Hand-over note: visit to a group of orthopaedic workshops

They fit arm amputees in their own clinics and want a powered below-elbow prosthesis, worked by muscle signals: socket, wrist, and a hand whose four fingers and thumb are each driven separately. They will take 200 a year, left arms first. Each is built to one wearer.

**Fit.** The reference wearer's stump is about 190 mm round below the elbow and ends 95 mm from the elbow's axis. The sound arm measures 420 mm from elbow axis to middle fingertip; match it within 10 mm. Hand no longer than 200 mm or wider than 90 mm across the palm. Wrist under 60 mm, to pass a shirt cuff. Whole arm under 1.2 kg.

**Use.**
- Carry a 25 kg bag in hooked fingers, without draining the battery.
- 30 N between thumb and two fingers; 15 N thumb against the side of the index finger.
- Fingers from open to fist in 1 s.
- The wrist may be set by the other hand, but must then hold 1 N m.
- 16 hours and 1000 grips on a charge, at 7.4 V, which their test benches supply.
- Rain and sweat daily; no swimming.
- A knock on the back of a closing finger must not break it.

**Must accept.** Their stock skin electrodes, two per arm, 27 x 18 x 9.5 mm.

**Safety and service.** One switch within reach of the other hand cuts every drive. Nothing on the skin or in the hand may be live while charging. A technician must be able to take the hand off without disturbing the socket.

**Cost.** They can live with a works cost of about 4,500 euros, before fitting.

**Our side.** A small precision shop with mills, lathes, sheet cutting and an electronics bench. Regular suppliers cover castings, plastic and rubber moulding, plastic and metal printing, composite laminating, gears, springs, heat treatment, coatings and circuit boards.

The designer's answer:

**Holding a bag without current**

The bag sets the drive. 25 kg is 245 N, or 61 N a finger, and it has to hang there with the motors off. A tendon drive would need a brake or a locking gear on every finger. A fine screw locks itself: M3 with 0.5 mm lead climbs at 3.4 degrees, and greased bronze on steel has a friction angle of about 6.6. The price is efficiency, tan 3.4 / tan 10 = 34%.

Where does the motor go? A 12 x 37 mm gear motor won't fit in a finger whose first segment is 37 mm between pivots and 10.2 mm wide inside. In line with its screw in the palm, it fits sideways, but the outer motors reach 33 mm from the middle, and the palm is only that wide from about 20 mm past the wrist. A 37 mm motor would then end at 57 mm, where the screw could otherwise start at 27 mm. Even with the few millimetres of slack behind the nut used up, the hand would grow by some 25 mm, to 206 mm, over the limit. So I fold the drive back. The motors lie above the screws, and two 22-tooth gears of module 0.5 join each pair at 11 mm centres. Fingers and drives share an 18 mm pitch, and the palm stays near 79 mm wide.

The finger motor gives 11.7 mN m at 1.8 A, through 5:1 at 87%. On the screw that is 0.051 x 2π x 0.34 / 0.0005 = 218 N. The nut pulls the first segment through a clevis link, on a crank pin 9.5 mm from the knuckle. The effective arm is 6.7 mm with the finger straight and about 9.5 mm in mid-stroke, where gripping happens.

One motor has to curl two joints. A motor at each joint costs money and finger width, so two links cross from a pin on the knuckle's fixed lug to the fingertip and bend it about as far as the knuckle turns. The last joint is fixed in a slight bend. Because the tip turns twice as fast as the knuckle, a pad force acts on an effective lever of about 100 mm: 218 x 9.5 / 100 is about 20 N a finger. Two fingers need 30 N and have about 40; the thumb only has to stand still against them, on a self-locking screw of its own.

Now the bag. With the handle on the pads at 73 degrees, 61 x 95 / 8.8 = 660 N comes back along each screw. A 6 x 12 mm ball thrust bearing rated 1580 N takes it. I want something cheap to give before bearing or screw does, so the bronze clevis link has a neck 1 mm wide and 2 mm thick. It should yield at about 900 N, which is 450 MPa, and break by 1250 N, still below the bearing's rating.

For knocks, the nut's pin runs in a slot of that link with 6 mm of free travel. A push on the finger's back folds it by some 40 degrees, and a spring in the nut brings it back.

**A thumb that needs two movements and one motor**

The thumb must oppose the fingers and also press on the index finger's side. A sixth motor for the swing would cost mass and money, so the other hand swings it, through 68 degrees between two sprung-ball detents. The swing axis lies midway between index and middle finger, so a three-point grip loads it evenly and hardly tries to turn it.

Flexion needs 15 N at 72 mm, or 1.1 N m. A 10 x 25 mm motor with 25:1 lies inside the thumb: 2.2 mN m x 25 x 0.8 on the same kind of screw gives about 186 N. On its shortest arm, 7.8 mm, that is 1.45 N m, or 20 N at the pad. The thumb has no yielding link. Leaning on it with 100 N puts 100 x 72 / 7.8 = 920 N on its thrust bearing, again rated 1580 N. Above about 170 N at the pad it would pass that rating, and whether the thumb should have a yielding link too is still to be asked of the workshops.

**Stump, battery and wrist in one forearm**

With the elbow's axis 240 mm behind the wrist collar's front face, the stump leaves about 100 mm of forearm free. The 62 x 34 x 19 mm battery goes there, under a lid, with its power board as the floor of the well.

The cup round the limb has to be personal. A laminated socket needs a cast and a day's handwork, while a nylon cup printed from a scan needs neither. It is 2.5 mm thick and hangs on a closed band above the elbow's tip, so there is no harness. It slides into the outer shell with 0.3 mm play, and three posts hold it. Even if one post took the whole bag, it would press on its hole with 245 / (4 x 2.5) = 25 MPa.

A motorised wrist would be welcome, but it adds length, mass and a sixth drive, and the brief allows a hand-set one. The hand's spigot turns in an acetal bush. A ribbed collar, M44 x 1 and 52 mm across, holds its flange against a friction washer, with a 200 N wave spring behind. Two rubbing faces at 19 mm radius and a friction of 0.2 give 200 x 0.019 x 0.4 = 1.5 N m. Once a small locking screw is slackened, the collar unscrews and frees the hand, and a coaxial plug and socket part as it comes away.

**Wiring**

The 7.4 V pack feeds the motors' drivers directly. All five stalled take 4 x 1.8 + 0.7 = 7.9 A, so the fuse is 10 A and each supply pole has three cores. The switch on the forearm turns on a MOSFET that feeds everything. An adaptor in the charging port holds that MOSFET off, so hand and electrodes are dead. Standby at 60 mA for 16 hours is 960 mAh. I allow 640 mAh for 1000 grips, so a 2200 mAh pack has room. The thumb's lead has a slack loop inside its rubber gaiter, and the forearm's leads, but for the battery's, are long enough to lift the power board out of its well.

**What 200 a year allows**

Cost decides the covers. A set of injection moulds spread over 200 arms would eat the budget, and the forearm's panels differ with every wearer. So shell, panels and hand covers are sintered PA12, which also gives me laps, ribs and undercuts freely. The pads, gaiter and key have to be rubber, and simple press moulds are cheap enough; one pad shape serves all four fingers.

The loaded frame parts are milled from 7075, with bearing seats and motor threads cut in one set-up so that gear centres hold. The fingertips are milled from it too. In a full fist the crossing links' arm at the tip shrinks to 3.3 mm, and the bag on the pads alone puts 61 x 38 / 3.3 = 702 N on the links' pin. A printed nylon hole would see 702 / 13.6 = 52 MPa, too much. In the aluminium tip the pin turns in a steel-backed bush, at 702 / 12 = 59 MPa against the 250 it can bear, and the links' other pin has the same bush in the knuckle. Nuts and clevis links are bronze against stainless screws and pins. The other flat links are laser-cut stainless with reamed eyes. Motors, bearings, pins, electrodes and connectors are bought.

**Assembly and service**

The motor plate is built up first with bearings, screws, motors and gears, then screwed to the chassis. The collar goes on before the wrist plate, which would otherwise block it. The thumb's lead is laid before the palm cover closes its way. Each finger arrives pinned together, has its nut run onto the screw, and is held by two screws at the knuckle. The board and back cover come last, so a technician reaches the hand's electronics by four screws.

**Against the brief**

- Fit: length met, 421 mm from elbow to fingertip for 420 within 10. The cup is drawn for a stump 190 mm round that ends 95 mm from the elbow's axis; how it sits is to be tried on the limb.
- Hand: met, 181 mm long (limit 200) and about 79 mm across the palm (limit 90). Wrist: met, 53 mm at its trim ring (limit 60).
- Mass: estimated 1.1 kg; to be weighed.
- 25 kg: missed in a full fist. By calculation the fingers hold it with the handle in their crook, where each clevis link sees at most 61 x 37 / 6.8 = 332 N, and no motor current flows; the cup's hold on the limb is to be tested. In a full fist the bag on the pads alone pulls the clevis link to about its 900 N yield. Before any arm goes to a wearer, the link's neck must carry the bag in a fist with a margin for jolts, and the thrust bearing must still outlast it. With half as much again for jolts, the neck would be 1.5 mm wide and break by 1875 N, which is more than the bearing's 1580 N. A wider bearing would eat into the 11 - 6 - 3 = 2 mm of plate between it and the motor's nose. So gear centres, motor plate and the chassis's ribs have to be worked out again round a stronger bearing. The knuckle's pivot needs a stronger bush too. The clevis link's 900 N and the push of some 640 N from the middle joint meet there as about 960 N, which presses the acetal with 960 / (3 x 6.8) = 47 MPa, or 71 MPa with the jolts, and acetal yields at about 65. The 2 mm pins at the clevis link's ends have to be worked out again for 1350 N. The model doesn't have this yet: it has the 1 mm neck, the 6 x 12 mm bearing and the acetal bush.
- Grips: about 40 N and 20 N calculated; to be tested. They depend on grease. A dry finger screw pulls only about 150 N, and the two-finger grip then falls below 30 N, so regreasing is a service item.
- Fist in 1 s: 13.4 mm of nut travel at 18 mm/s is 0.75 s; to be timed. The thumb is slower, at 1.5 s.
- Wrist hold: 1.5 N m calculated; to be tested.
- 16 hours, 1000 grips, 7.4 V: 1600 of 2200 mAh by estimate; to be tested.
- Rain and sweat: lapped covers, a bonded gaiter, varnished boards and a drain; to be tested. It isn't waterproof. Sweat can reach the steel backs of the links' bushes in the fingers, so the test must look for rust there.
- Knock on a finger's back: the slot folds it; to be tested. A blow that forces a finger open has only the link's neck to give, and that means a new link and a look at its pin and bush.
- Electrodes, removable hand: met. The cup has two windows for the 27 x 18 x 9.5 mm size, and the hand comes off at the collar while the socket stays as it is. Stop switch, dead while charging: provided for on the power board; its circuit is to be tested.
- Cost: not costed. Parts and shop hours for 200 left arms a year have to be added up against the 4,500 euros before release. Hand-set wrist and thumb swing, mould-free covers and bought motors serve it.

design.py (build123d, millimetres) builds the pieces and their assembly, and ends with product, the parts list, where each made piece names the folder of its shop programs. Its other words: bodies: what moves as one, the first standing still; joins: how the copies of a body hold; joints: a tree, each at 0 in the pose drawn; stops: copies that meet at the end of a range; loops: pins that close a linkage; couples: gears, screws, belts and cables; followers: pushed along until they touch; springs: their two ends; cables: drawn only; order: each copy with the way it comes from, and how far; show: about six seconds of the product at work; stands: false if it is held, hung or bolted down; mounted: what a wall, door or bench holds; slings: cloth or cord fast to two bodies; carries: the load of its use; yearly: how many are made in a year; spec: the ratings, loads, sizes and flows of such a product; drives: what moves each axis; tools: tool points with their payload. Part 1 of 4:

FILE: design.py
"""Left below-elbow myoelectric prosthesis: a fitted socket, a friction wrist and a hand with five screw drives.

The arm's own frame: X runs along the forearm from the collar's front face, Y toward the little finger, Z toward the back of the hand.
"""
import cmath
import math
from bisect import bisect
from collections import namedtuple
from functools import cache
from itertools import accumulate

from build123d import *


X, Y, Z = Vector(1, 0, 0), Vector(0, 1, 0), Vector(0, 0, 1)
Bore = namedtuple("Bore", "at along d depth kind pitch past", defaults=("drill", None, None))  # kind: drill, ream, tap, or flat for a counterbore; past: how far the drill runs on
PITCH = {2: 0.4, 2.5: 0.45, 3: 0.5}
LEAD_IN, RUN, PRESS = 0.3, 0.03, 0.02

# ---- Pose
RAISE, WRIST_HEIGHT = 57, 226.7
FLEX, FLEX_MOST = 73, 90  # knuckles, from straight
THUMB_ANGLE, THUMB_SHUT, THUMB_OPEN = 43, 2, 62  # from the forearm's line
SWING = 68

# ---- Socket. Rows: x, y0, y1, z0, z1, fullness, height of the widest line
SOCKET_ROWS = ((-256, -38, 38, -76, 20, 2.6, -30), (-240, -38, 38, -70, 27, 2.6, -26), (-228, -38.5, 38.5, -54, 34, 2.5, -14),
               (-214, -39.5, 39.5, -42, 36.5, 2.3, -4), (-192, -39.5, 39.5, -36, 35.5, 2.2, 0), (-158, -36, 36, -33.5, 33.5, 2.1, 0),
               (-112, -31, 31, -30.5, 30.5, 2, 0), (-72, -28, 28, -28, 28.5, 2, 0), (-45, -26.5, 26.5, -26.5, 27, 2, 0), (-23, -24.5, 24.5, -24.5, 24.5, 2, 0))
SOCKET_WALL, PANEL_GAP, SLEEVE_GAP, PANEL_RISE, FRONT_PANEL_RISE, PANEL_BLEND = 2.4, 0.05, 0.3, 1.9, 3, 0.6  # PANEL_BLEND: the edge's radius, as a share of the rise
CUFF_EDGE = ((-207, -52), (-210, -41), (-216, -40), (-228, -44), (-239, -47), (-247, -42), (-246, -32), (-240, -21), (-237, -4), (-237, 14), (-239, 32))
COVER_EDGE = ((-82, -36), (-88, -27.5), (-102, -23), (-121, -17), (-140, -8), (-160, 3), (-176.5, 15), (-186, 27), (-188, 42))
RING_EDGE = ((-38.5, 42), (-39, 27), (-42.5, 15), (-51.5, 4), (-66, -2), (-84, -4), (-104, -2), (-125, 5), (-144, 16), (-154, 27), (-156, 42))
LID_EDGE = ((-49.5, 42), (-50, 28), (-52.5, 19), (-62, 10), (-84, 6), (-104.5, 8.5), (-126, 16), (-138, 26), (-141, 42))
PANEL_EDGE = ((-90, -45), (-94, -32), (-109, -27.5), (-127, -21.5), (-146, -15), (-163, -12), (-176, -17), (-183.5, -28), (-185, -45))
LINER_ROWS = ((-276, -33, 33, -76, 19, 2.4, -36), (-240, -34.8, 34.8, -66, 23.8, (2.7, 3.1), -24), (-228, -35, 35, -50, 25.5, (2.45, 2.7), -13), (-214, -34.5, 34.5, -38.5, 27.4, 2.3, -6),
              (-200, -33.5, 33.5, -34.2, 29, 2.3, -3), (-181, -31, 31, -31.3, 30, 2.3, 0), (-142, -28, 28, -27.8, 29, 2.2, 0))  # the cup round the limb, 190 in girth below the elbow
LINER_ENDS, LINER_WALL, LINER_OUT = dict(start=(26, "dome"), end=(21, "dome")), 2.5, ((-8, 0, -0.9), (-110, 0, -15.5))
NEST_X, NEST_GAP, NEST_WALL = -158, 0.3, 2.2  # behind NEST_X the shell is solid up to the cup; before it a dome takes the cup's end
NEST_ROWS = ((-260, -35.2, 35.2, -84, 21, (2.9, 3.2), -32), (-240, -35.1, 35.1, -67, 23.8, (2.9, 3.1), -24), *LINER_ROWS[2:-1],
             (LINER_ROWS[-1][0] + 0.5, *LINER_ROWS[-1][1:]))  # the nest doesn't narrow toward its mouth, so that the stiff cup slides in
BRIM_EDGE = ((-208, -52), (-213, -38), (-224, -42), (-235, -49), (-249, -46), (-263, -33), (-280, -12))
TENDON_X, TENDON_W = -215, 46
ELBOW_WINDOW = ((-241, 32), (-239.5, 10), (-240, -10), (-244, -21), (-252, -19), (-261, -10), (-272, 9))
EAR_POST, EAR_WAY, POST_D, POST_HEAD, POST_GRIP = (-240, 31.4, -40), (0.1, 1, -0.2), 4, 10, 5.5  # the underside of a post's head, square to the ear
KEEL_POST, POST_SEAT_D = (-164, 0, -25.9), 9  # the third post, under the front panel; round each post a seat on the cup reaches the shell
ELECTRODE, ELECTRODE_R, ELECTRODE_AT, ELECTRODE_LEAN, LEAD_WAY = (27, 9.5, 18), 3, (-186, 31, 0), 5, ((30, 33.4), 6.4)
MOUNT_WALL, MOUNT_Y, MOUNT_GRIP = 2.5, (-3.5, 0.5), 0.2  # a silicone frame round each electrode, squeezed by MOUNT_GRIP inside and outside
ELECTRODE_LEAD_D, ELECTRODE_LEAD_Y, POTTING_L, DRAIN_X, DRAIN_D = 1.4, 31.6, 7, -37, 3  # the drain lies in the keel, under the forearm cover
BATTERY, WELL_X, WELL_FLOOR, WELL_PLAY, WELL_WALL, FOAM_T = (62, 34, 19), -97, -2, 2, 1.5, 2  # under the oval lid
FOAM_SQUEEZE, FOAM_FRAME_H, LEAD_GAP, LEAD_GAP_TOP = 0.6, 20, 16, 24  # the gap passes the battery's plug
BATTERY_Z, WELL = WELL_FLOOR + FOAM_T + BATTERY[2] / 2, (BATTERY[0] + 2 * WELL_PLAY, BATTERY[1] + 2 * WELL_PLAY)
POWER_T, POWER_PLAY, POWER_EAR, POWER_HOLES = 1.6, 0.3, 3.2, ((0, -22.5), (0, 22.5))  # the power board is the well's floor, parts downward
POWER_END, SUPPLY_Y = 23.5, 8  # the end sockets' mouths: 7.7 is left behind their plugs for the leads to bend in as the board goes down the well
POWER_SOCKETS = {"battery": ("Battery", -POWER_END, 0, 180), "hand": ("Supply", POWER_END, -SUPPLY_Y, 0), "port": ("Port", 19, 5, 0), "switch": ("Switch", 19, 13.5, 0),
                 "inner electrode": ("Signal", -POWER_END, -13, 180), "outer electrode": ("Signal", -POWER_END, 13, 180)}  # the kind, the mouth's place, and where it faces
HATCH_X, HATCH = -130, (36, 22)  # service hatch under the front panel
PORT_X, SWITCH_X, PORT_Y, PORT_Z, PORT_WELL, PORT_WALL = -60, -44, -20.5, -10, 13, 3.5  # on the thumb's side
LID_SCREWS, COVER_SCREWS, PANEL_SCREWS = (-135, -57), (-172,), (-177, -105)  # x on the crest and on the keel
INSERT_D, INSERT_L, PANEL_SCREW_L = 3, 3, 5
PORT_D, PORT_PLATE_T = 8, 2.5  # M8 x 1 panel threads
PORT_SCREW_X = (PORT_X + SWITCH_X) / 2
PORT_PLATE_BORES = [*(Bore((x, PORT_Z, PORT_PLATE_T), -Z, PORT_D, PORT_PLATE_T, "tap", 1) for x in (PORT_X, SWITCH_X)), Bore((PORT_SCREW_X, PORT_Z, PORT_PLATE_T), -Z, 2.4, PORT_PLATE_T)]

# ---- Wrist: turned about its own Z, which lies along the arm's X
COLLAR_D, COLLAR_L, COLLAR_BAND, COLLAR_LIP = 52, 19, 3.5, 2.5
RIBS, FLUTE_D, FLUTE_DEPTH, RIB_GROOVE = 24, 6.4, 1.1, (1.3, 0.8)
RING_D, RING_W, TRIM_SEAT_D = 53, 4, 47
RING_BACK = -COLLAR_L - RING_W
WRIST_THREAD, WRIST_PITCH, THREAD_RELIEF, RING_FRONT = 44, 1, 2, -8  # M44 x 1 under the collar
SEAT_D, SEAT_L, GLUE_GAP, RING_HOLLOW_D, RING_WEB = 43, 12, 0.5, 39, (-26.5, -20.5)
JOURNAL_D, BUSH_D, BUSH_L, BUSH_FLANGE, FLANGE_D, FLANGE_T = 34, 37, 11, 1, 41, 2.5
PLATE_HOLLOW_D, PLATE_WEB, PILOT_D, PILOT_L, WASHER_T = 30, (-3, 2), 12, 2, 1
BUSH_FRONT, FLANGE_BACK = RING_FRONT + BUSH_FLANGE, -COLLAR_LIP - WASHER_T - FLANGE_T  # the wave spring lies between the two
WRIST_SCREWS = [(y, z) for y in (-8, 8) for z in (-5, 5)]
COAX_D, COAX_PITCH, COAX_PIN, COAX_FLOAT = 8, 0.75, 6, 0.3  # the plug floats, so that the bush alone bears the hand
COAX_RECESS, COAX_FLANGE_T, COAX_KEY, CIRCLIP_GROOVE, CIRCLIP_T = (22, -24.5), 1.5, (17.5, 11), (23, 1.1), 1  # DIN 472 22; the key's hole passes the lead's plug
CIRCLIP_Z = COAX_RECESS[1] + COAX_FLANGE_T + 0.1
WRIST_PLATE_BORES = [Bore((-z, y, PLATE_WEB[1]), -Z, 3.4, PLATE_WEB[1] - PLATE_WEB[0]) for y, z in WRIST_SCREWS]

# ---- Fingers. Places in a finger's plane are complex numbers, x + iz, from its knuckle
FINGERS = {"index": (100, -27), "middle": (100, -9), "ring": (99, 9), "little": (96, 27)}
KNUCKLE_Z, FINGER_W, FORK_W, TONGUE_W, SEGMENT_L = 5, 15, 10.2, 6.8, 37
CRANK = cmath.rect(9.5, math.radians(-45))  # the clevis pin, on the first segment
ANCHOR = cmath.rect(7, math.radians(20))  # the coupling links' pin, on the knuckle
CURL = cmath.rect(6.5, math.radians(-65))  # their other pin, on the fingertip
COUPLER_L, LINK_T, LINK_EYE, LINK_WAIST = 34.2, 1.5, 2.6, 1.7
CLEVIS_L, CLEVIS_T, CLEVIS_W, CLEVIS_EYE, FOLD = 22, 2, 5, 3.2, 6  # FOLD: the slot that lets a knock close the finger
FUSE_X, FUSE_W, FUSE_R = 13.5, 1, 3  # the clevis link's neck yields at 900 N and breaks by 1250 N, before bearing or screw are harmed
PIVOT_D, PIVOT_BUSH_D, PIN_D, PIN_BUSH_D, BUSH_W, LINK_BUSH_W, EYE_LEAD_IN = 3, 4.5, 2, 3.5, 10, 6, 0.2
BUSH_HEAD, BUSH_PRESS, ROLLER_SHORT, CAP_D, CAP_T = 1.1, 0.05, 0.2, 8, 1  # a bush's head is so much wider, and stops it in the middle; DIN 5402 rollers are 0.2 short of whole sizes
PIVOT_BORE = PIVOT_D + 0.1  # of an acetal bush, before it is pressed in
HUB_R, END_R, EAR_R, GUARD, GUARD_R = 5.5, 5, 3, 34 - 8.3j, 2.2
WEB, WEB_Z, WEB_R, WINDOW, WINDOW_AT, SEGMENT_EDGE = (11.5, 24), 6.1, 3.2, (15, 2.9), (17, 3), 1
FOOT, FOOT_W, FOOT_T, KEY_DEPTH, FOOT_SCREW = (-23, -10.5), 17.6, 3.5, 0.9, (-19.7, 6.2)  # under the covers
TOOTH_H, TAIL_GROOVE, TAIL_GROOVE_END = 1.6, (3, 0.6), -8  # under the foot's key: the nut's stop, and room for the clevis link's tail
KEY_END, KEY_T = -30, 1.5  # the key runs on under the motor, and covers 4 mm of the nut's nose in a fist
CROWN, CROWN_EDGE, LUG_R = ((-15, 12), (-7, 11.6), (1, 8.8)), 2, 3.9
TIP_ROWS = ((5, -7.3, 7.3, -5, 5.8, 3), (13, -7.3, 7.3, -5.3, 6, 2.8), (24, -6.8, 6.8, -5.3, 5, 2.5), (44, -6, 6, -8, 0.8, 2.3))
SMALL_BY, TIP_DOME, PAD_RISE = 8, (6, "dome"), 0.3
SMALL_TIP_ROWS = (TIP_ROWS[0], (10, *TIP_ROWS[1][1:]), *((r[0] - SMALL_BY, *r[1:]) for r in TIP_ROWS[2:]))
PAD_SEAT, TIP_DIMPLE = ((27, -12), (48, -12), (48, 4), (41.8, 4), (41, -4.1), (27, -2.6, 1.5)), (23.5 + 0.3j, 3.5, 0.5)  # the pad wraps round the nose

# ---- Finger drives
SCREW_Z, MODULE, TEETH, BACKLASH = -1.5, 0.5, 22, 0.06
MOTOR_Z = SCREW_Z + MODULE * TEETH
GEAR_W, GEAR_HUB_D, GEAR_HUB_L, SHAFT_D, FLAT_AT = 3, 8, 4, 3, 1.2
GEAR_L = GEAR_W + GEAR_HUB_L
MOTOR_D, MOTOR_L, NOSE_D, NOSE_PITCH = 12, 37, 6, 0.5
PLATE_X, PLATE_T, PLATE_TOP, LOBE_R, PLATE_EDGE, GEAR_X, MOTOR_NOSE = 28.5, 6.5, 16, 6.9, 1.5, 27, 4.5
THRUST_BORE, THRUST_D, THRUST_W, THRUST_SEAT, RACE_T = 6, 12, 4.5, 4, 1.2
GUIDE_BORE, GUIDE_D, GUIDE_FLANGE = 4, 5.5, (7.5, 0.6)  # the bronze bush before it; its flange takes a push on the finger's back
SCREW_D, LEAD, SCREW_L, SCREW_COLLAR, SCREW_RELIEF = 3, 0.5, 34, (9, 1), (2.3, 1.1)  # from the collar's face
THRUST_X, SHOULDER_AT = GEAR_X + SCREW_COLLAR[1], THRUST_W + PLATE_T - THRUST_SEAT + GUIDE_FLANGE[1] + 0.05
THREAD_FROM, THRUST_WASHER, THIN_NUT = SHOULDER_AT + SCREW_RELIEF[1], (3.05, 6, 1), (5.5, 1.5)  # an ISO 4035 nut clamps a hardened DIN 988 washer to the shoulder
NUT_W, NUT_H, NUT_NOSE, NUT_TAIL, NUT_THREAD, NUT_BORE, NUT_SLOT = 8, 6, 3, 28.5, 6, 5, (2.2, 12)
RETURN_SPRING = dict(wire=0.7, outer=4.8, active_coils=16, free_length=26, fitted_length=NUT_TAIL - NUT_THREAD - 2.1)  # brings the finger back after a knock
WALLS_Y, PLATE_SCREW_Z = (-18, 0, 18), 3.8

# ---- Chassis, under the covers
KEEL_Z, BELLY_Z, BELLY_X, DECK_Z, SEAT_Z, BOSS_Z, PEG_H = -10, -7.5, 54, -1, 2.6, 6.3, 1.4
CHANNEL_W, CHANNEL_Z, SLOT_W, GROOVE_Z, RIB_W = NUT_W + 0.1, SCREW_Z - NUT_H / 2 - 0.05, 4.4, -6, 4
BED_X, BOSS_L, BOSS_W, SEAT_X, BED_HALF, SEAT_HALF, THIN_NUT_ROOM = PLATE_X + PLATE_T, 8, 7, 70, 33.5, 35.8, 3.7
BACK_WALL, BACK_HALF, BACK_TOP, CROSS_BAR = (PLATE_WEB[1], 8), 17, 9, (15, 19.5)
KEY_X, KEY_Z, KEY_SIZE, KEY_FLANGE, KEY_SWITCH, KEY_GAP = 46, 2, (41, 13), (1.2, 0.8), (6, 2), 0.1  # the soft key takes up the cover's tolerance with 1 N; the switch needs 2.5
SIDE_SCREWS = [(FINGERS[f][0] - 15, side, -3.5) for f, side in (("index", -1), ("little", 1))]
HEEL_SCREW, HEEL_SEAT, MOUNT_SCREWS, MOUNT_DOWELS, MOUNT_SCREW_Z = (5, 14), -18.5, (19.5, 48), (25.5, 38), -4
BOARD_Z, BOARD_T, POSTS_X, POST_SEAT = 17, 1, (PLATE_X + 3.5, 58), 4  # the board stands 1 clear of the motor plate, on three seats
BOARD_OUTLINE = ((21, -20, 1), (28, -24, 2), (72, -24, 1), (72, 24, 1), (28, 24, 2), (21, 20, 1))
COVER_POSTS = [(x, y) for x in POSTS_X for y in WALLS_Y[::2]]
BOARD_HOLES = [*COVER_POSTS, (POSTS_X[0], 0)]
SOCKETS = {"supply": ("Supply", 21.8, -10, 180), "thumb": ("Thumb", 21.8, 4.1, 180), "sensor": ("Signal", 21.8, 12.6, 180), "key": ("Signal", 45, 23.2, 90),
           **{name: ("Motor", 71.2, 12 * n - 18, 0) for n, name in enumerate(FINGERS)}}  # the kind, the mouth's place, and where it faces
WAYS = {"Motor": 8, "Thumb": 6, "Switch": 5, "Port": 4, "Signal": 3, "Supply": 8, "Battery": 7}
PICO_LOCK, PICO_PITCH = ("Supply", "Battery"), 1.5  # the other kinds are JST SH
SOCKET_SIZE = {kind: (PICO_PITCH * ways + 3.8, 6.2, 2) if kind in PICO_LOCK else (ways + 2, 4.3, 2.9) for kind, ways in WAYS.items()}  # wide, deep, high

# ---- Palm and back covers
PALM_ROWS = ((0.5, -25, 25, -25, 25, 2, 0), (8, -27, 27, -25.8, 24.3, (2.2, 2.1), 0), (17, -33.6, 33.6, -29.5, 23.5, (2.9, 2.6), 1),
             (27, -38, 38, -31.5, 23.5, (3.1, 2.9), 2), (38, -39.5, 39.5, -29.5, 24, (3.2, 3), 2), (52, -39.5, 39.5, -25, 24.5, (3.3, 3.3), 2),
             (72, -39.5, 39.5, -17, 22.5, (3.7, 4.4), 2), (90, -39, 39, -13, 18.5, (4, 5), 2))
BACK_ROWS = tuple((x, y0 - up, y1 + up, z0 - up, z1 + up, n, mid) for (x, y0, y1, z0, z1, n, mid), up in zip(PALM_ROWS, (0.7, 0.7, 0.8, 1.3, 1.9, 2.2, 2.2, 2.2)))
PALM_WALL, SPLIT_Z, SEAM, SIDE_SEAT, COVER_SEAT_Z = 1.8, 11, 0.2, 38, 20
LAP, LIP_T, BULKHEAD_T = 2.2, 0.8, 1.2  # the back cover's lip lies in a rebate of the palm cover, and a wall shuts its front behind the knuckles
SOUNDER, SOUND_PORT_D, VENT_Z, VENT = (48.7, -16.5), 2.5, 22.5, (6, 0.2)  # a port over the sounder, with a water-repellent mesh under it
BACK_PLATE = ((21, -17, 6), (42, -29, 30), (95, -29), (95, 29), (42, 29, 30), (21, 17, 6))
PALM_FRONT, BACK_FRONT = ((88, -45), (88, 5), (84, 25), (84, 45)), ((84.5, -45), (84.5, -3), (80.5, 19), (80.5, 45))
PALM_PAD_EDGE, PALM_PAD_Y, PAD_DEPTH = ((24, -36), (25.5, -26), (28, -20), (36, -14), (47, -10.5), (60, -9), (72, -10), (78, -13), (79, -20)), -1, 0.8
NOTCH, NOTCH_Z = ((15.5, -3, 4), (15.5, -50), (60, -50), (60, -24, 8), (52.5, -3, 4)), -11.6  # where the thumb swings
PAD_BACKING, PALM_RIB_T, PALM_RIB_Y, PALM_RIBS_X = 2.2, 1.6, 22.6, (50, 62, 72)  # the wall behind the pad, and ribs that stand on the chassis
PAD_RIB_PITCH, PAD_RIB_W = 3, 1
SIDE_RECESS, SIDE_RECESS_DEPTH = ((74, 0.5, 3), (90, 0.5), (90, 8), (74, 8, 3)), 0.6  # beside the little finger's knuckle; it ends under the covers' lap

# ---- Thumb. Its own X runs along it from the flexion pivot, its Z toward the pad
SWING_Y, SWING_Z, BARREL_R, BARREL_X, LUG_T = -18, -19.5, 9, (22.6, 41), 4.5  # midway between index and middle finger; under the gaiter
SPINE_Y, SPINE_Z, MOUNT_X, SWING_PIN_D, SWING_BUSH, SWING_FLANGE = (-7, 4), -17.5, (16.5, 51.5), 4, (5.5, 6), (9.5, 0.75)
GAP_X, HUB_END = (MOUNT_X[0] + LUG_T, MOUNT_X[1] - LUG_T), MOUNT_X[1] - LUG_T - SWING_FLANGE[1]
DETENT_T, DETENT_R, DETENT_ANGLES, DETENT_SEAT, BALL_D, DETENT_FLOOR = 1.5, 6, (0, 240), (3.4, 1.5), 4, 39.6  # seats: a 90 degree countersink and its hole
STOP_ANGLE, STOP_PIN, STOP_PIN_IN = 120, (3, 8), 6.6
BALL_X = GAP_X[0] + DETENT_T + BALL_D / math.sqrt(2) - DETENT_SEAT[0] / 2
DETENT_SPRING = dict(wire=0.8, outer=4, active_coils=12, free_length=18.6, fitted_length=round(DETENT_FLOOR - BALL_X - 1.6, 1))  # 43 N each: 0.63 N m greased, 10 N at the pad
SENSOR_X, SENSOR_Z, SENSOR_L, MAGNET_ANGLE = 32, -14.3, 13, 60  # angles from the back of the hand toward the little finger
THUMB_LEAD_D, LEAD_X, LEAD_Z, LEAD_NOTCH_W = 1.8, 43.5, -17, 4  # the thumb's lead is laid in the gap before the barrel and in a notch under the spine
THUMB_PIVOT = 36 - 33.4j
THUMB_ANCHOR = THUMB_PIVOT + cmath.rect(10, math.radians(-90 - (THUMB_SHUT + THUMB_OPEN) / 2))
THUMB_LUG_W, ANCHOR_R, THUMB_LINK_L, THUMB_AXIS, THUMB_NUT = 4.8, 2.8, 7.5, -10, (2.1, 18, 3.4)  # nut: nose, tail, cheeks back from its pin
FRAME_W, FRAME_FORK, FRAME_Z, FRAME_CORNER, HOUSING_X, HOUSING_W = 12.6, 8.2, (-15.6, -4.4), 1.6, 13, 16.6  # the nut's tail is chamfered by FRAME_CORNER
STOP_WALL, FRAME_WALL, WINDOW_W, RELIEF_D = (31, 32.7), (38.3, 41.3), THRUST_D + 0.1, 2.5  # collar and bearing lie in a window between the two walls
RAIL_END, RAIL_Y, RAIL_H, RAIL_ROOT, SHELL_PLAY, SHELL_SCREW_X = 63, (5.4, 7.2), 5, 48, 0.15, 24.5  # two rails beside the motor carry the shell under the pad
THUMB_DRIVE_D, THUMB_DRIVE_L, THUMB_DRIVE_ROOM, TERMINAL_L, ANCHOR_BUSH_W = 10, 25, 0.45, 3, 4
THUMB_THRUST_X, THUMB_SCREW_TIP, THUMB_NUT_THREAD, SPINDLE_SOCKET = FRAME_WALL[0] - THRUST_W, 17, 14.8, 4
THUMB_LEAD_Y = -3.2  # where the lead lies on the frame, clear of the bearing
THUMB_ROWS = ((10, -10, 10, -18, 0.1, 2.6), (35, -10.5, 10.5, -17.9, -0.1, 2.6), (59, -9.5, 9.5, -17.9, -0.3, 2.4), (82, -7.5, 7.5, -14, -1.5, 2.2))
THUMB_DOME, THUMB_PAD_EDGE = (9, "dome"), ((28, 4.5), (27.5, -5.5), (29, -10), (34, -11.8), (48, -10.1), (62, -7), (72, -5.7), (86, -5.1))
THUMB_NAIL, THUMB_RIBS_X = ((63, -18.5), (84, -8.5), (84, -18.5)), range(40, 74, PAD_RIB_PITCH)
GAITER_AT, GAITER_LEAN, RUBBER_WALL = 33.5 - 23.5j, 81, 1.3
GAITER_ROWS = ((1.5, -9.5, 9.5, -15, 14.5, 3), (6, -11.5, 11.5, -16.5, 15.5, 2.8), (9, -13, 13, -18, 19, 2.6), (12, -15, 15, -19, 23, 2.4),
               (14.5, -14.5, 14.5, -18.5, 20, 2.4), (17.5, -12.5, 12.5, -15, 14.5, 2.7))
CUFF_AT, CUFF_LEAN = 36.5 - 40j, 73
GAITER_MOUTH = ((27.3, 4.3, 1), (BARREL_X[1], 4.3, 1), (BARREL_X[1], 7.5, 1), (45.5, 7.5, 2))  # one side: close round the lug, and wide for the lead before the barrel
GAITER_SLEEVE = (3.5, 1)  # deep and thick: the rim turns inward round the cuff's neck, and is bonded to it
CUFF_ROWS = ((-5.5, -9.8, 9.8, -12.7, 8.3, 3), (4, -12, 12, -14, 13.5, 2.6), (8, -13, 13, -15, 15, 2.4), (12, -12.3, 12.3, -12, 14.5, 2.4), (16, -10.5, 10.5, -8, 13.8, 2.6))


# ---- Outlines and holes
def polygon(*points):
    """A face through corners (u, v), or (u, v, radius) where the corner is rounded."""
    spots, runs = [complex(*p[:2]) for p in points], []
    for before, here, after, p in zip(spots[-1:] + spots, spots, spots[1:] + spots[:1], points):
        a, b, r = (before - here) / abs(before - here), (after - here) / abs(after - here), p[2] if len(p) > 2 else 0
        half = abs(cmath.phase(b / a)) / 2
        runs.append((here + a * r / math.tan(half), here + (a + b) / abs(a + b) * r * (1 / math.sin(half) - 1), here + b * r / math.tan(half)) if r else (here,))
    return joined(runs)


def belt(*wheels):
    """A face inside a taut line round circles (centre, radius), taken anticlockwise; a negative radius is hollow, 0 a corner."""
    normals = [(b - a) / abs(b - a) * cmath.rect(1, -math.acos((r - s) / abs(b - a))) for (a, r), (b, s) in zip(wheels, wheels[1:] + wheels[:1])]
    runs = []
    for (c, r), start, end in zip(wheels, normals[-1:] + normals, normals):
        sweep = math.copysign(math.copysign(1, r) * cmath.phase(end / start) % math.tau, r)
        runs.append((c + r * start, c + r * start * cmath.rect(1, sweep / 2), c + r * end) if r else (c,))
    return joined(runs)


def joined(runs):
    runs = [[Vector(p.real, p.imag) for p in run] for run in runs]
    edges = [Edge.make_three_point_arc(*run) for run in runs if len(run) == 3]
    edges += [Edge.make_line(a[-1], b[0]) for a, b in zip(runs, runs[1:] + runs[:1]) if (a[-1] - b[0]).length > 1e-6]
    return Face(Wire(edges))


def flowing(curve, *corners):
    """A face inside a smooth curve, closed through straight corners."""
    ends = [curve[-1], *corners, curve[0]]
    return Face(Wire([Edge.make_spline([Vector(p) for p in curve]), *(Edge.make_line(a, b) for a, b in zip(ends, ends[1:]))]))


def across(face, y0=-60, y1=60):
    """A side outline (x, z), drawn out across the arm."""
    return Solid.extrude(Plane.XZ.offset(-y0) * face, Y * (y1 - y0))


def upright(face, z0=-60, z1=60):
    """A plan outline (x, y), drawn out upward."""
    return Solid.extrude(Plane.XY.offset(z0) * face, Z * (z1 - z0))


def block(x, y, z):
    return Solid.make_box(x[1] - x[0], y[1] - y[0], z[1] - z[0], Plane((x[0], y[0], z[0])))


def rod(at, along, d, length):
    return Solid.make_cylinder(d / 2, length, Plane(at, z_dir=along))


def cone(at, along, d0, d1, length):
    return Solid.make_cone(d0 / 2, d1 / 2, length, Plane(at, z_dir=along))


def tap_drill(b):
    return round(b.d - (b.pitch or PITCH[b.d]), 2)


def drilled_depth(b):
    """A tapped or reamed hole is drilled on past its working depth."""
    return b.depth + (b.past or {"tap": 3 * (b.pitch or PITCH.get(b.d, 0)), "ream": 0.6}.get(b.kind, 0))


def drill(bores, lead_in=LEAD_IN):
    """Cuts the holes in the part that is being built; reamed and tapped ones get a lead-in."""
    for b in bores:
        cuts = [rod(b.at, b.along, b.d, b.depth)]
        if b.kind in ("tap", "ream"):
            cuts.append(rod(b.at, b.along, tap_drill(b) if b.kind == "tap" else b.d - 0.2, drilled_depth(b)))
            cuts += [cone(b.at, b.along, b.d + 2 * lead_in, b.d - 0.1, lead_in + 0.05)] if lead_in else []
        add(cuts, mode=Mode.SUBTRACT)


def threads(bores):
    return [{"male": False, "d": b.d, "pitch": b.pitch or PITCH[b.d], "from": list(b.at), "to": list(Vector(b.at) + b.along * b.depth)} for b in bores if b.kind == "tap"]


def thread(male, d, pitch, z0, z1):
    return {"male": male, "d": d, "pitch": pitch, "from": [0, 0, z0], "to": [0, 0, z1]}


def pivot(p, width, d):
    """A reamed hole across a piece of that width, at p in its side plane."""
    return Bore((p.real, width / 2, p.imag), -Y, d, width, "ream")


def in_plane(p, angle=0, y=0):
    """The place p of a side plane; the angle lifts X toward Z."""
    return Pos(p.real, y, p.imag) * Rot(0, -angle, 0)


def outward(at, way):
    return Plane(at, z_dir=way).location


def heading(p):
    return math.degrees(cmath.phase(p))


def turned(p, angle):
    return p * cmath.rect(1, math.radians(angle))


def about_swing(x, radius, angle):
    """A point round the thumb's swing axis; the angle runs from the back of the hand toward the little finger."""
    return Vector(x, SWING_Y + radius * math.sin(math.radians(angle)), SWING_Z + radius * math.cos(math.radians(angle)))


# ---- Sculpted bodies
def section(x, y0, y1, z0, z1, n, mid, slope, side):
    """The outline across X at x: y0 to y1 wide at height mid, z0 to z1 high. n: 2 an ellipse, 3 full, 6 nearly square; (above, below) if they differ. Both halves lean in from mid by slope, the draft."""
    y, half, edges = (y0 + y1) / 2, (y1 - y0) / 2, []
    for high, power in zip((z1 - mid, z0 - mid), n if isinstance(n, tuple) else (n, n)):
        if abs(high) < 1e-6:
            edges.append(Edge.make_line((x, y1, mid), (x, y0, mid)))
            continue
        lean = min(slope * abs(high), 0.6 * half)
        turns = [k * math.pi / 400 for k in range(401)]
        rise = [abs(math.sin(t)) ** (2 / power) if 0 < k < 400 else 0 for k, t in enumerate(turns)]
        fine = [Vector(x, y + (half - lean * r) * math.copysign(abs(math.cos(t)) ** (2 / power), math.cos(t)), mid + high * r) for t, r in zip(turns, rise)]
        run = [0, *accumulate((b - a).length for a, b in zip(fine, fine[1:]))]
        spots = [(bisect(run, s := run[-1] * k / 12) - 1, s) for k in range(1, 12)]
        points = [fine[0], *(fine[i] + (fine[i + 1] - fine[i]) * ((s - run[i]) / (run[i + 1] - run[i])) for i, s in spots), fine[-1]]
        ways = [Vector(0, -lean, way * high).normalized() * (run[-1] / 12) for way in (1, -1)]
        edges.append(Edge.make_spline(points, ways, parameters=list(range(13)), scale=False))
    return Wire([edges[side < 0], Edge.make_line((x, y0, mid), (x, y1, mid))] if side else edges)


def rounded(s, depth, how):
    """Rows that close the end s over depth: a "dome", a barrel about "y" or "z" (which narrows at its tip, for draft), or "flat" with an edge of that radius."""
    x, y0, y1, z0, z1, n, mid = s
    y, out = (y0 + y1) / 2, []
    for f in (0.12, 0.2, 0.3, 0.4, 0.5, 0.6, 0.7, 0.8, 0.87, 0.93, 0.97, 0.99, 1):
        fy, fz = {"dome": (f, f), "y": (1, f), "z": (f, 1 - (1 - f) ** 4 * 1.3), "flat": (1, 1)}[how]
        edge = abs(depth) * (1 - f) * (how == "flat")
        out.append((x + depth * (1 - math.sqrt(1 - f * f)), y + (y0 - y) * fy + edge, y + (y1 - y) * fy - edge, mid + (z0 - mid) * fz + edge, mid + (z1 - mid) * fz - edge, n, mid))
    return out


def even(rows):
    """Rows at even steps, on curves that pass through the given ones and never overshoot them: a loft through uneven sections bulges."""
    flat = [(*r[:5], *(r[5] if isinstance(r[5], tuple) else (r[5], r[5])), r[6]) for r in rows]
    steps = [math.hypot(b[0] - a[0], max(abs(v - u) for u, v in zip(a[1:5], b[1:5]))) for a, b in zip(flat, flat[1:])]
    rates = [[(v - u) / h for u, v in zip(a, b)] for a, b, h in zip(flat, flat[1:], steps)]
    slopes = [rates[0], *([2 * p * q / (p + q) if p * q > 0 else 0 for p, q in zip(a, b)] for a, b in zip(rates, rates[1:])), rates[-1]]
    out, count = [], min(max(round(sum(steps) / 15), 20), 40)
    for i in range(count):
        s, k = i * sum(steps) / (count - 1), 0
        while k < len(steps) - 1 and s > steps[k]:
            s, k = s - steps[k], k + 1
        t, h = s / steps[k], steps[k]
        r = [(1 + 2 * t) * (1 - t) ** 2 * a + t * (1 - t) ** 2 * h * p + t * t * (3 - 2 * t) * b + t * t * (t - 1) * h * q for a, b, p, q in zip(flat[k], flat[k + 1], slopes[k], slopes[k + 1])]
        out.append((*r[:5], (r[5], r[6]), r[7]))
    return out


def laid(rows, wall, start, end, past):
    rows = [(*r[:5], r[5] if len(r) > 5 else 2.5, r[6] if len(r) > 6 else (r[3] + r[4]) / 2) for r in rows]
    if wall:
        slope = lambda k, i: (rows[min(k + 1, len(rows) - 1)][i] - rows[max(k - 1, 0)][i]) / (rows[min(k + 1, len(rows) - 1)][0] - rows[max(k - 1, 0)][0])
        rows = [(r[0], *(r[i] + wall * math.hypot(1, slope(k, i)) * (1 if i % 2 else -1) for i in range(1, 5)), *r[5:]) for k, r in enumerate(rows)]
    for way, how in ((1, start), (-1, end)):
        first, rest = (rows[0], rows[1:]) if way > 0 else (rows[-1], rows[-2::-1])
        first = (first[0] + way * (wall if how else -past * bool(wall)), *first[1:])
        rows = ((rounded(first, way * max(how[0] - wall, 1), how[1]) if how else [first]) + rest)[::way]
    return even(rows)


def body(rows, wall=0.0, start=None, end=None, side=0, past=1.0, draft=1.5, at=Plane.XY):
    """A smooth solid along X through rows (x, y0, y1, z0, z1, n, mid); n and mid may be left off; mid = z0 (a flat bottom) is for solid bodies with square or dome ends only.
    start, end: (depth, "dome", "y", "z" or "flat") closes that end inside the first or last x, round or with an edge radius, and the next row lies further in than depth; None cuts it square and leaves it open.
    With wall: the room inside, which runs past an open end. side: 1 or -1 gives only what lies above or below mid; a room then reaches 1 past it, so that a half shell is the one less the other. at: where X, Y and Z lie."""
    rows = [(*r[:6], r[6] - side * bool(wall)) for r in laid(rows, wall, start, end, past)]
    near = [(rows[max(k - 1, 0)], rows[min(k + 1, len(rows) - 1)]) for k in range(len(rows))]
    steep = [min(math.hypot(1, max(abs(b[1] - a[1]), abs(b[2] - a[2])) / (b[0] - a[0])), 4) for a, b in near]
    return Solid.make_loft([at * section(*r, math.tan(math.radians(draft)) * s, side) for r, s in zip(rows, steep)])


@cache
def skin(rows, wall=0.0, start=None, end=None):
    """The body through the rows; a negative wall lies outside it."""
    return body(rows, wall, start, end, past=1 + abs(wall) / 2 + (wall > -0.2), draft=0)


def socket_face(x, side):
    """Height of the socket shell's crest (side 1) or keel (side -1) at x."""
    rows = laid(SOCKET_ROWS, 0, None, None, 0)
    k, i = bisect([r[0] for r in rows], x), 4 if side > 0 else 3
    return rows[k - 1][i] + (rows[k][i] - rows[k - 1][i]) * (x - rows[k - 1][0]) / (rows[k][0] - rows[k - 1][0])


def panel_screw_places(xs, side):
    """The top of each countersunk head, with Z pointing out of the socket."""
    return [Plane((x, 0, socket_face(x, side) + side * (PANEL_RISE - 0.2)), x_dir=X, z_dir=Z * side).location for x in xs]


def countersink(places):
    for place in places:
        add([place * rod((0, 0, 0), Z, 4.5, 4), place * cone((0, 0, 0), -Z, 4.5, 2, 1.25), place * rod((0, 0, 0), -Z, 2.4, 4)], mode=Mode.SUBTRACT)


PANEL_FIXINGS = [*panel_screw_places(LID_SCREWS + COVER_SCREWS, 1), *panel_screw_places(PANEL_SCREWS, -1)]
INSERT_TOP = -PANEL_RISE
ELECTRODE_PLACES = [Rot(turn, 0, 0) * Pos(ELECTRODE_AT) * Rot(0, 0, -ELECTRODE_LEAN) for turn in (0, 180)]
POSTS = [*(outward(*((x, side * y, z) for x, y, z in (EAR_POST, EAR_WAY))) for side in (1, -1)), outward(KEEL_POST, -Z)]
POWER = Pos(WELL_X, 0, WELL_FLOOR) * Rot(180, 0, 0)
POWER_FIXINGS = [Pos(WELL_X + x, y, WELL_FLOOR - POWER_T) for x, y in POWER_HOLES]
PORT_FIXING = outward((PORT_SCREW_X, PORT_Y + PORT_PLATE_T, PORT_Z), -Y)


# ---- Socket
def port_outline(grow):
    with BuildSketch() as sketch:
        with Locations((PORT_SCREW_X, PORT_Z)):
            SlotCenterToCenter(SWITCH_X - PORT_X, PORT_WELL + 2 * grow)
    return sketch.face()


def nest(gap):
    return skin(NEST_ROWS, -gap, end=LINER_ENDS["end"])


def electrode_outline(grow):
    with BuildSketch() as sketch:
        RectangleRounded(ELECTRODE[0] + 2 * grow, ELECTRODE[2] + 2 * grow, ELECTRODE_R + grow)
    return sketch.face()


def lead_tunnel(x0, x1):
    return block((x0, x1), LEAD_WAY[0], (-LEAD_WAY[1] / 2, LEAD_WAY[1] / 2))


@cache
def make_socket_shell():
    """The silver shell: cuff, ears and strip, and the ring that shows between lid and cover. The inner socket nests in it all round."""
    ledge, seat, rear = WELL_FLOOR - POWER_T, PORT_Y + PORT_PLATE_T, WELL_X - WELL[0] / 2
    with BuildPart() as shell:
        add(skin(SOCKET_ROWS))
        with BuildPart(mode=Mode.SUBTRACT):  # the room inside, less what stands in it
            add(skin(SOCKET_ROWS, SOCKET_WALL) & block((NEST_X, RING_BACK - SEAT_L), (-50, 50), (-50, 50)))
            add(nest(NEST_WALL), mode=Mode.SUBTRACT)
            with BuildPart(Plane.XY.offset(ledge), mode=Mode.SUBTRACT):  # the well's walls, open below between two ledges
                with Locations((WELL_X, 0, -WELL_WALL)):
                    Box(WELL[0] + 2 * WELL_WALL, WELL[1] + 2 * WELL_WALL, 40, align=(Align.CENTER, Align.CENTER, Align.MIN))
                    Box(WELL[0] + 2 * WELL_WALL, WELL[1] - 2 * WELL_WALL, 2 * WELL_WALL, mode=Mode.SUBTRACT)
            add([place * rod((0, 0, -5), Z, 2 * (POWER_EAR + POWER_PLAY + WELL_WALL), 30) for place in POWER_FIXINGS], mode=Mode.SUBTRACT)
            add(across(port_outline(WELL_WALL), -40, seat + PORT_WALL), mode=Mode.SUBTRACT)
            add([place * rod((0, 0, 0), -Z, 8, 6.8) for place in PANEL_FIXINGS], mode=Mode.SUBTRACT)
        add(nest(NEST_GAP), mode=Mode.SUBTRACT)
        add(across(flowing(CUFF_EDGE, (-270, 32), (-270, -90), (-207, -90))), mode=Mode.SUBTRACT)
        add([rod((RING_BACK, 0, 0), -X, SEAT_D, SEAT_L + 1), cone((RING_BACK, 0, 0), -X, SEAT_D + 1.2, SEAT_D - 0.2, 0.7)], mode=Mode.SUBTRACT)
        with BuildSketch(Plane.XY.offset(ledge)):  # battery well, with room for the power board's ears
            with Locations((WELL_X, 0)):
                Rectangle(*WELL)
                SlotCenterPoint((0, 0), POWER_HOLES[1], 2 * (POWER_EAR + POWER_PLAY))
        extrude(amount=40, mode=Mode.SUBTRACT)
        add(block((rear - 2, rear), (-LEAD_GAP / 2, LEAD_GAP / 2), (ledge, LEAD_GAP_TOP)), mode=Mode.SUBTRACT)  # for the battery's lead
        with BuildSketch(Plane.XY.offset(-24)):
            with Locations((HATCH_X, 0)):
                RectangleRounded(*HATCH, 8)
        extrude(amount=-20, mode=Mode.SUBTRACT)
        add(across(port_outline(0), -40, seat), mode=Mode.SUBTRACT)
        drill([Bore((x, seat, PORT_Z), Y, PORT_D + 0.6, PORT_WALL) for x in (PORT_X, SWITCH_X)])
        add([place * rod((0, 0, 0), -Z, INSERT_D, PANEL_SCREW_L + 0.5) for place in PANEL_FIXINGS], mode=Mode.SUBTRACT)
        add([place * rod((0, 0, 0), -Z, INSERT_D, INSERT_L + 1) for place in (*POWER_FIXINGS, PORT_FIXING)], mode=Mode.SUBTRACT)
        for turn, place in zip((0, 180), ELECTRODE_PLACES):  # a pocket behind each electrode, and a tunnel that passes its plug
            add([place * make_electrode(0.5), place * across(electrode_outline(MOUNT_WALL + 0.4), -8, MOUNT_Y[1] + 0.1), Rot(turn, 0, 0) * lead_tunnel(ELECTRODE_AT[0], NEST_X)], mode=Mode.SUBTRACT)
        add(rod((DRAIN_X, 0, 0), -Z, DRAIN_D, 40), mode=Mode.SUBTRACT)
        add([place * cut for place in POSTS for cut in (rod((0, 0, 0), Z, POST_D + 0.3, 20), rod((0, 0, POST_GRIP), Z, 6.5, 4))], mode=Mode.SUBTRACT)
    return shell.part


@cache
def make_port_plate():
    """Carries charging port and switch; it comes out with them and their leads once its screw is undone."""
    with BuildPart() as plate:
        with BuildSketch():
            add(port_outline(-0.3))
        extrude(amount=PORT_PLATE_T)
        drill(PORT_PLATE_BORES)
    return plate.part


def panel(outline, rise, gap=PANEL_GAP):
    """A raised panel within a side outline, with its edge blended, in the part that is being built."""
    solid = (skin(SOCKET_ROWS, -rise) & across(outline)).solid()
    add(solid.fillet(PANEL_BLEND * rise, [edge for face in solid.faces().filter_by(GeomType.EXTRUSION) for edge in face.edges()]))
    add(skin(SOCKET_ROWS, -gap), mode=Mode.SUBTRACT)


@cache
def make_forearm_cover():
    front = RING_BACK - 0.2
    with BuildPart() as cover:
        panel(flowing(COVER_EDGE, (front, 42), (front, -36)) - flowing(RING_EDGE), PANEL_RISE, SLEEVE_GAP)
        add([place * rod((0, 0, -0.8), -Z, 7, 2) - skin(SOCKET_ROWS, -PANEL_GAP) for place in panel_screw_places(COVER_SCREWS, 1)])  # the screw's seat
        add(across(port_outline(0.3), -40, 0), mode=Mode.SUBTRACT)
        countersink(panel_screw_places(COVER_SCREWS, 1))
    return cover.part


@cache
def make_battery_lid():
    with BuildPart() as lid:
        panel(flowing(LID_EDGE), PANEL_RISE)
        for x in (WELL_X - 18, WELL_X + 18):  # ribs that hold the battery between its two foams
            add(block((x - 3, x + 3), (-12, 12), (BATTERY_Z + BATTERY[2] / 2 + FOAM_T - FOAM_SQUEEZE, 40)) & skin(SOCKET_ROWS, -1))
        countersink(panel_screw_places(LID_SCREWS, 1))
    return lid.part


@cache
def make_front_panel():
    with BuildPart() as front:
        panel(flowing(PANEL_EDGE), FRONT_PANEL_RISE)
        countersink(panel_screw_places(PANEL_SCREWS, -1))
    return front.part


@cache
def make_inner_socket():
    """The orange cup round the limb, in nylon. It is put on with the elbow bent; its closed band then lies above the elbow's tip, which stands in the window, and the arm hangs on it."""
    with BuildPart() as liner:
        add(skin(LINER_ROWS, **LINER_ENDS))
        add([place * rod((0, 0, 1), Z, POST_SEAT_D, POST_GRIP) & nest(NEST_GAP - 0.03) for place in POSTS])
        add(skin(LINER_ROWS, LINER_WALL, **LINER_ENDS), mode=Mode.SUBTRACT)
        add([across(flowing(BRIM_EDGE, (-290, -12), (-290, -90), (-208, -90))), across(flowing(ELBOW_WINDOW, (-272, 32)))], mode=Mode.SUBTRACT)
        with BuildSketch(Plane.XY.offset(-65)):  # notch for the biceps tendon
            with Locations((TENDON_X - 20, 0)):
                RectangleRounded(40, TENDON_W, 14)
        extrude(amount=40, mode=Mode.SUBTRACT)
        add([place * across(electrode_outline(MOUNT_WALL - MOUNT_GRIP), -8, 8) for place in ELECTRODE_PLACES], mode=Mode.SUBTRACT)
        add([place * cut for place in POSTS for cut in (rod((0, 0, 0), Z, POST_D + 0.3, 8), rod((0, 0, 0), -Z, POST_HEAD + 0.4, 3))], mode=Mode.SUBTRACT)
    return liner.part


@cache
def make_electrode_mount():
    """Holds an electrode in its window, lets it follow the skin, and keeps sweat out of the pocket behind it."""
    with BuildPart() as mount:
        with BuildSketch():
            add(electrode_outline(MOUNT_WALL))
            add(electrode_outline(-MOUNT_GRIP), mode=Mode.SUBTRACT)
        extrude(amount=MOUNT_Y[1] - MOUNT_Y[0])
    return mount.part


def power_outline():
    x, y, ear = WELL[0] / 2 - POWER_PLAY, WELL[1] / 2 - POWER_PLAY, POWER_HOLES[1][1] + POWER_EAR
    half = [(x, -y, 1), (x, y, 1), (POWER_EAR, y, 1), (POWER_EAR, ear, 3), (-POWER_EAR, ear, 3), (-POWER_EAR, y, 1)]
    return polygon(*half, *((-u, -v, r) for u, v, r in half))


@cache
def make_power_board():
    """Fuse, charger and main switch; every lead in the forearm plugs into it."""
    with BuildPart() as board:
        with BuildSketch():
            add(power_outline())
            with Locations(*POWER_HOLES):
                Circle(1.1, mode=Mode.SUBTRACT)
        extrude(amount=POWER_T)
    return board.part


@cache
def make_battery_foam():
    with BuildPart() as foam:
        with BuildSketch():
            RectangleRounded(*BATTERY[:2], 3)
        extrude(amount=FOAM_T)
    return foam.part


@cache
def make_foam_frame():
    """Lines the well round the battery, and is open for its lead."""
    with BuildPart() as frame:
        with BuildSketch():
            Rectangle(*WELL)
            Rectangle(*BATTERY[:2], mode=Mode.SUBTRACT)
            with Locations((-BATTERY[0] / 2, 0)):
                Rectangle(3 * WELL_PLAY, LEAD_GAP, mode=Mode.SUBTRACT)
        extrude(amount=FOAM_FRAME_H)
    return frame.part


# ---- Wrist
def lathe(*profile):
    """Revolves corners (diameter, z) about Z, in the part that is being built."""
    revolve(Plane.XZ * polygon(*((d / 2, z) for d, z in profile)), Axis.Z)


@cache
def make_wrist_ring():
    """Bonded into the socket, threaded for the collar, bored for the bush; the coaxial plug lies in a recess behind a circlip"""
    spigot, seat, back, neck, relief = SEAT_D - GLUE_GAP, TRIM_SEAT_D - 0.1, RING_BACK - SEAT_L, WRIST_THREAD - 1.6, THREAD_RELIEF - COLLAR_L
    (recess, floor), (groove, groove_w) = COAX_RECESS, CIRCLIP_GROOVE
    with BuildPart() as ring:
        lathe((COAX_D, RING_WEB[0]), (RING_HOLLOW_D, RING_WEB[0]), (RING_HOLLOW_D, back), (spigot - 1, back), (spigot, back + 0.5), (spigot, RING_BACK),
              (seat - 0.6, RING_BACK), (seat, RING_BACK + 0.3), (seat, -COLLAR_L - 0.3), (seat - 0.6, -COLLAR_L), (neck, -COLLAR_L), (neck, relief),
              (WRIST_THREAD, relief), (WRIST_THREAD, RING_FRONT - 0.7), (WRIST_THREAD - 1.4, RING_FRONT), (BUSH_D + 1, RING_FRONT), (BUSH_D, RING_FRONT - 0.5),
              (BUSH_D, RING_WEB[1]), (recess + 2 * LEAD_IN, RING_WEB[1]), (recess, RING_WEB[1] - LEAD_IN), (recess, CIRCLIP_Z + groove_w), (groove, CIRCLIP_Z + groove_w),
              (groove, CIRCLIP_Z), (recess, CIRCLIP_Z), (recess, floor), (COAX_D, floor))
        with BuildSketch(Plane.XY.offset(floor)):
            SlotOverall(*COAX_KEY, rotation=90)
        extrude(amount=RING_WEB[0] - floor, mode=Mode.SUBTRACT)
    return ring.part


@cache
def make_trim_ring():
    """The bright ring, captive behind the collar. With it off, the forearm cover slides away over the wrist."""
    front = -COLLAR_L - 0.1
    with BuildPart() as ring:
        lathe((TRIM_SEAT_D + 0.6, RING_BACK), (RING_D - 0.6, RING_BACK), (RING_D, RING_BACK + 0.3), (RING_D, front - 0.5), (RING_D - 1, front), (TRIM_SEAT_D, front),
              (TRIM_SEAT_D, RING_BACK + 0.3))
    return ring.part

@cache
def make_wrist_bush():
    seat, back = BUSH_D + 0.08, RING_FRONT - BUSH_L
    with BuildPart() as bush:
        lathe((JOURNAL_D, back), (seat - 1, back), (seat, back + 0.5), (seat, RING_FRONT), (FLANGE_D, RING_FRONT), (FLANGE_D, BUSH_FRONT),
              (JOURNAL_D + 1, BUSH_FRONT), (JOURNAL_D, BUSH_FRONT - 0.5))
    return bush.part


@cache
def make_wrist_plate():
    """The hand's spigot, flange and neck."""
    journal, back, flange, pilot, front = JOURNAL_D - 0.16, RING_FRONT - BUSH_L, FLANGE_BACK + FLANGE_T, PILOT_D - RUN, PLATE_WEB[1]
    with BuildPart() as plate:
        lathe((COAX_D, PLATE_WEB[0]), (PLATE_HOLLOW_D, PLATE_WEB[0]), (PLATE_HOLLOW_D, back), (journal - 1.4, back), (journal, back + 0.7), (journal, FLANGE_BACK),
              (FLANGE_D, FLANGE_BACK), (FLANGE_D, flange), (journal, flange), (journal, front - 0.5), (journal - 1, front), (pilot, front),
              (pilot, front + PILOT_L - 0.4), (pilot - 0.8, front + PILOT_L), (COAX_D, front + PILOT_L))
        drill(WRIST_PLATE_BORES)
    return plate.part


COLLAR_THREAD_END = RING_FRONT - 0.5
FLUTE_R = COLLAR_D / 2 - FLUTE_DEPTH + FLUTE_D / 2
RIB_GROOVE_Z = -(COLLAR_L + COLLAR_BAND + RIB_GROOVE[0]) / 2
COLLAR_BORES = [Bore((0, -COLLAR_D / 2, 4.5 - COLLAR_L), Y, 2, (COLLAR_D - WRIST_THREAD) / 2 + 0.1, "tap")]  # its locking screw, in a flute on the thumb's side


@cache
def make_collar():
    """The ribbed union nut that holds the hand on."""
    lip, relief, groove = JOURNAL_D + 0.6, WRIST_THREAD + 0.4, COLLAR_D - 2 * RIB_GROOVE[1]
    with BuildPart() as collar:
        lathe((WRIST_THREAD + 0.6, -COLLAR_L), (COLLAR_D - 1, -COLLAR_L), (COLLAR_D, 0.5 - COLLAR_L), (COLLAR_D, RIB_GROOVE_Z), (groove, RIB_GROOVE_Z),
              (groove, RIB_GROOVE_Z + RIB_GROOVE[0]), (COLLAR_D, RIB_GROOVE_Z + RIB_GROOVE[0]), (COLLAR_D, -0.8), (COLLAR_D - 1.6, 0), (lip, 0), (lip, -COLLAR_LIP),
              (WRIST_THREAD - WRIST_PITCH, -COLLAR_LIP), (WRIST_THREAD - WRIST_PITCH, COLLAR_THREAD_END + THREAD_RELIEF), (relief, COLLAR_THREAD_END + THREAD_RELIEF),
              (relief, COLLAR_THREAD_END), (WRIST_THREAD, COLLAR_THREAD_END), (WRIST_THREAD, 0.3 - COLLAR_L))
        with BuildSketch(Plane.XY.offset(-COLLAR_L)):
            with PolarLocations(FLUTE_R, RIBS):
                Circle(FLUTE_D / 2)
        extrude(amount=COLLAR_L - COLLAR_BAND, mode=Mode.SUBTRACT)
        drill(COLLAR_BORES, lead_in=0)
    return collar.part


@cache
def make_friction_washer():
    with BuildPart() as washer:
        with BuildSketch():
            Circle(FLANGE_D / 2 + 0.5)
            Circle(JOURNAL_D / 2 + 0.2, mode=Mode.SUBTRACT)
        extrude(amount=WASHER_T)
    return washer.part


# ---- Chassis and finger drives
LOBE_Z = SCREW_Z - LOBE_R
CHASSIS_BORES = [
    Bore((BACK_WALL[0], 0, 0), X, PILOT_D, BACK_WALL[1] - BACK_WALL[0], "ream"),
    *(Bore((BACK_WALL[0], y, z), X, 3, BACK_WALL[1] - BACK_WALL[0], "tap") for y, z in WRIST_SCREWS),
    *(Bore((BED_X, y, PLATE_SCREW_Z), X, 2.5, BOSS_L, "tap") for y in WALLS_Y),
    *(Bore((x + FOOT_SCREW[0], y + side * FOOT_SCREW[1], SEAT_Z), -Z, 2.5, 6, "tap") for x, y in FINGERS.values() for side in (1, -1)),
    *(Bore((POSTS_X[1], y, DECK_Z), -Z, 2, DECK_Z - BELLY_Z, "tap") for y in WALLS_Y[::2]),
    *(Bore((x, 0, DECK_Z), -Z, 2.7, DECK_Z - KEEL_Z) for x in MOUNT_SCREWS),
    *(Bore((x, 0, DECK_Z), -Z, 4.8, DECK_Z - MOUNT_SCREW_Z, "flat") for x in MOUNT_SCREWS),
    *(Bore((x, 0, KEEL_Z), Z, PIN_D, 3.5, "ream") for x in MOUNT_DOWELS),  # H7 for m6 dowels, which lie shut in between two blind holes
    Bore((*HEEL_SCREW, KEEL_Z), Z, 2.5, 8.5, "tap"),
    *(Bore((x, side * SEAT_HALF, z), -Y * side, 2.5, SEAT_HALF - FINGERS["little"][1] - CHANNEL_W / 2, "tap") for x, side, z in SIDE_SCREWS)]


@cache
def make_chassis():
    """The palm's frame: a wall for the wrist, ribs past the gears, four channels for the nuts, and the knuckles' seats."""
    rib, fronts = WALLS_Y[2] + RIB_W / 2, [(x + FOOT[1], y) for x, y in FINGERS.values()]
    flank = [(BACK_WALL[0], BACK_HALF), (BACK_WALL[1], BACK_HALF), (CROSS_BAR[0], rib, 3), (PLATE_X - 1, rib, 3.2), (PLATE_X - 1, BED_HALF, 1),
             (SEAT_X - 5, BED_HALF, 4), (SEAT_X, SEAT_HALF)]
    nose = [(fronts[0][0], -SEAT_HALF), (fronts[1][0], -4), (fronts[2][0], 4), (fronts[2][0], 14), (fronts[3][0], 18, 4), (fronts[3][0], SEAT_HALF)]
    with BuildPart() as chassis:
        with BuildSketch(Plane.XY.offset(KEEL_Z)):
            add(polygon(*((x, -y, *r) for x, y, *r in flank), *nose, *flank[::-1]))
        extrude(amount=SEAT_Z - KEEL_Z)
        add(block((0, SEAT_X), (-40, 40), (DECK_Z, 10)), mode=Mode.SUBTRACT)
        add(block((BELLY_X, 100), (-40, 40), (KEEL_Z, BELLY_Z)), mode=Mode.SUBTRACT)
        add(block(BACK_WALL, (-BACK_HALF, BACK_HALF), (DECK_Z, BACK_TOP)))
        add([block((BED_X, BED_X + BOSS_L), (y - BOSS_W / 2, y + BOSS_W / 2), (DECK_Z, BOSS_Z)) for y in WALLS_Y])
        add(block((KEY_X - 4, KEY_X + 4), (BED_HALF - 2, BED_HALF), (DECK_Z, KEY_Z + KEY_SWITCH[0] / 2)))
        for x, y in FINGERS.values():  # two pegs that each knuckle stops on
            add([block((x + FOOT[0] - 2.5, x + FOOT[0]), sorted((y + side * CHANNEL_W / 2, y + side * 7)), (SEAT_Z, SEAT_Z + PEG_H)) for side in (1, -1)])
        for floor, corner in ((LOBE_Z, 2.1), (CHANNEL_Z, 1.6)):  # room for gears and motor plate, with tighter corners where the lobes are widest
            with BuildSketch(Plane.XY.offset(floor)):
                for y0, y1 in zip((-50, *(y + RIB_W / 2 for y in WALLS_Y)), (*(y - RIB_W / 2 for y in WALLS_Y), 50)):
                    add(polygon((CROSS_BAR[1], y0, 4.2), (BED_X, y0, corner), (BED_X, y1, corner), (CROSS_BAR[1], y1, 4.2)))
                with Locations(*((BED_X, y) for _, y in FINGERS.values())):  # and for each lead screw's bush, washer and thin nut
                    RectangleRounded(2 * THIN_NUT_ROOM, CHANNEL_W, 2.1)
            extrude(amount=DECK_Z - floor, mode=Mode.SUBTRACT)
        for width, floor, start in ((CHANNEL_W, CHANNEL_Z, BED_X - 1), (SLOT_W, GROOVE_Z, SEAT_X - 10)):  # channels, and grooves for the clevis links
            add([block((start, 100), (y - width / 2, y + width / 2), (floor, SEAT_Z)) for _, y in FINGERS.values()], mode=Mode.SUBTRACT)
        with BuildSketch(Plane.XY.offset(KEEL_Z)):  # windows
            with Locations(*(((BED_X + SEAT_X + 3) / 2, y) for _, y in FINGERS.values())):
                SlotOverall(SEAT_X - BED_X - 7, SLOT_W)
            with Locations(*((x, y) for x in (POSTS_X[1] - 8, POSTS_X[1] + 7) for y in WALLS_Y[::2])):
                SlotOverall(8.5, 6.6)
            with Locations((POSTS_X[1] + 2.5, 0)):
                SlotOverall(16, 6.6)
            with Locations(((BACK_WALL[1] + CROSS_BAR[0]) / 2, 0)):
                RectangleRounded(CROSS_BAR[0] - BACK_WALL[1], 23, 3.2)
        extrude(amount=DECK_Z - KEEL_Z, mode=Mode.SUBTRACT)
        drill(CHASSIS_BORES)
    return chassis.part
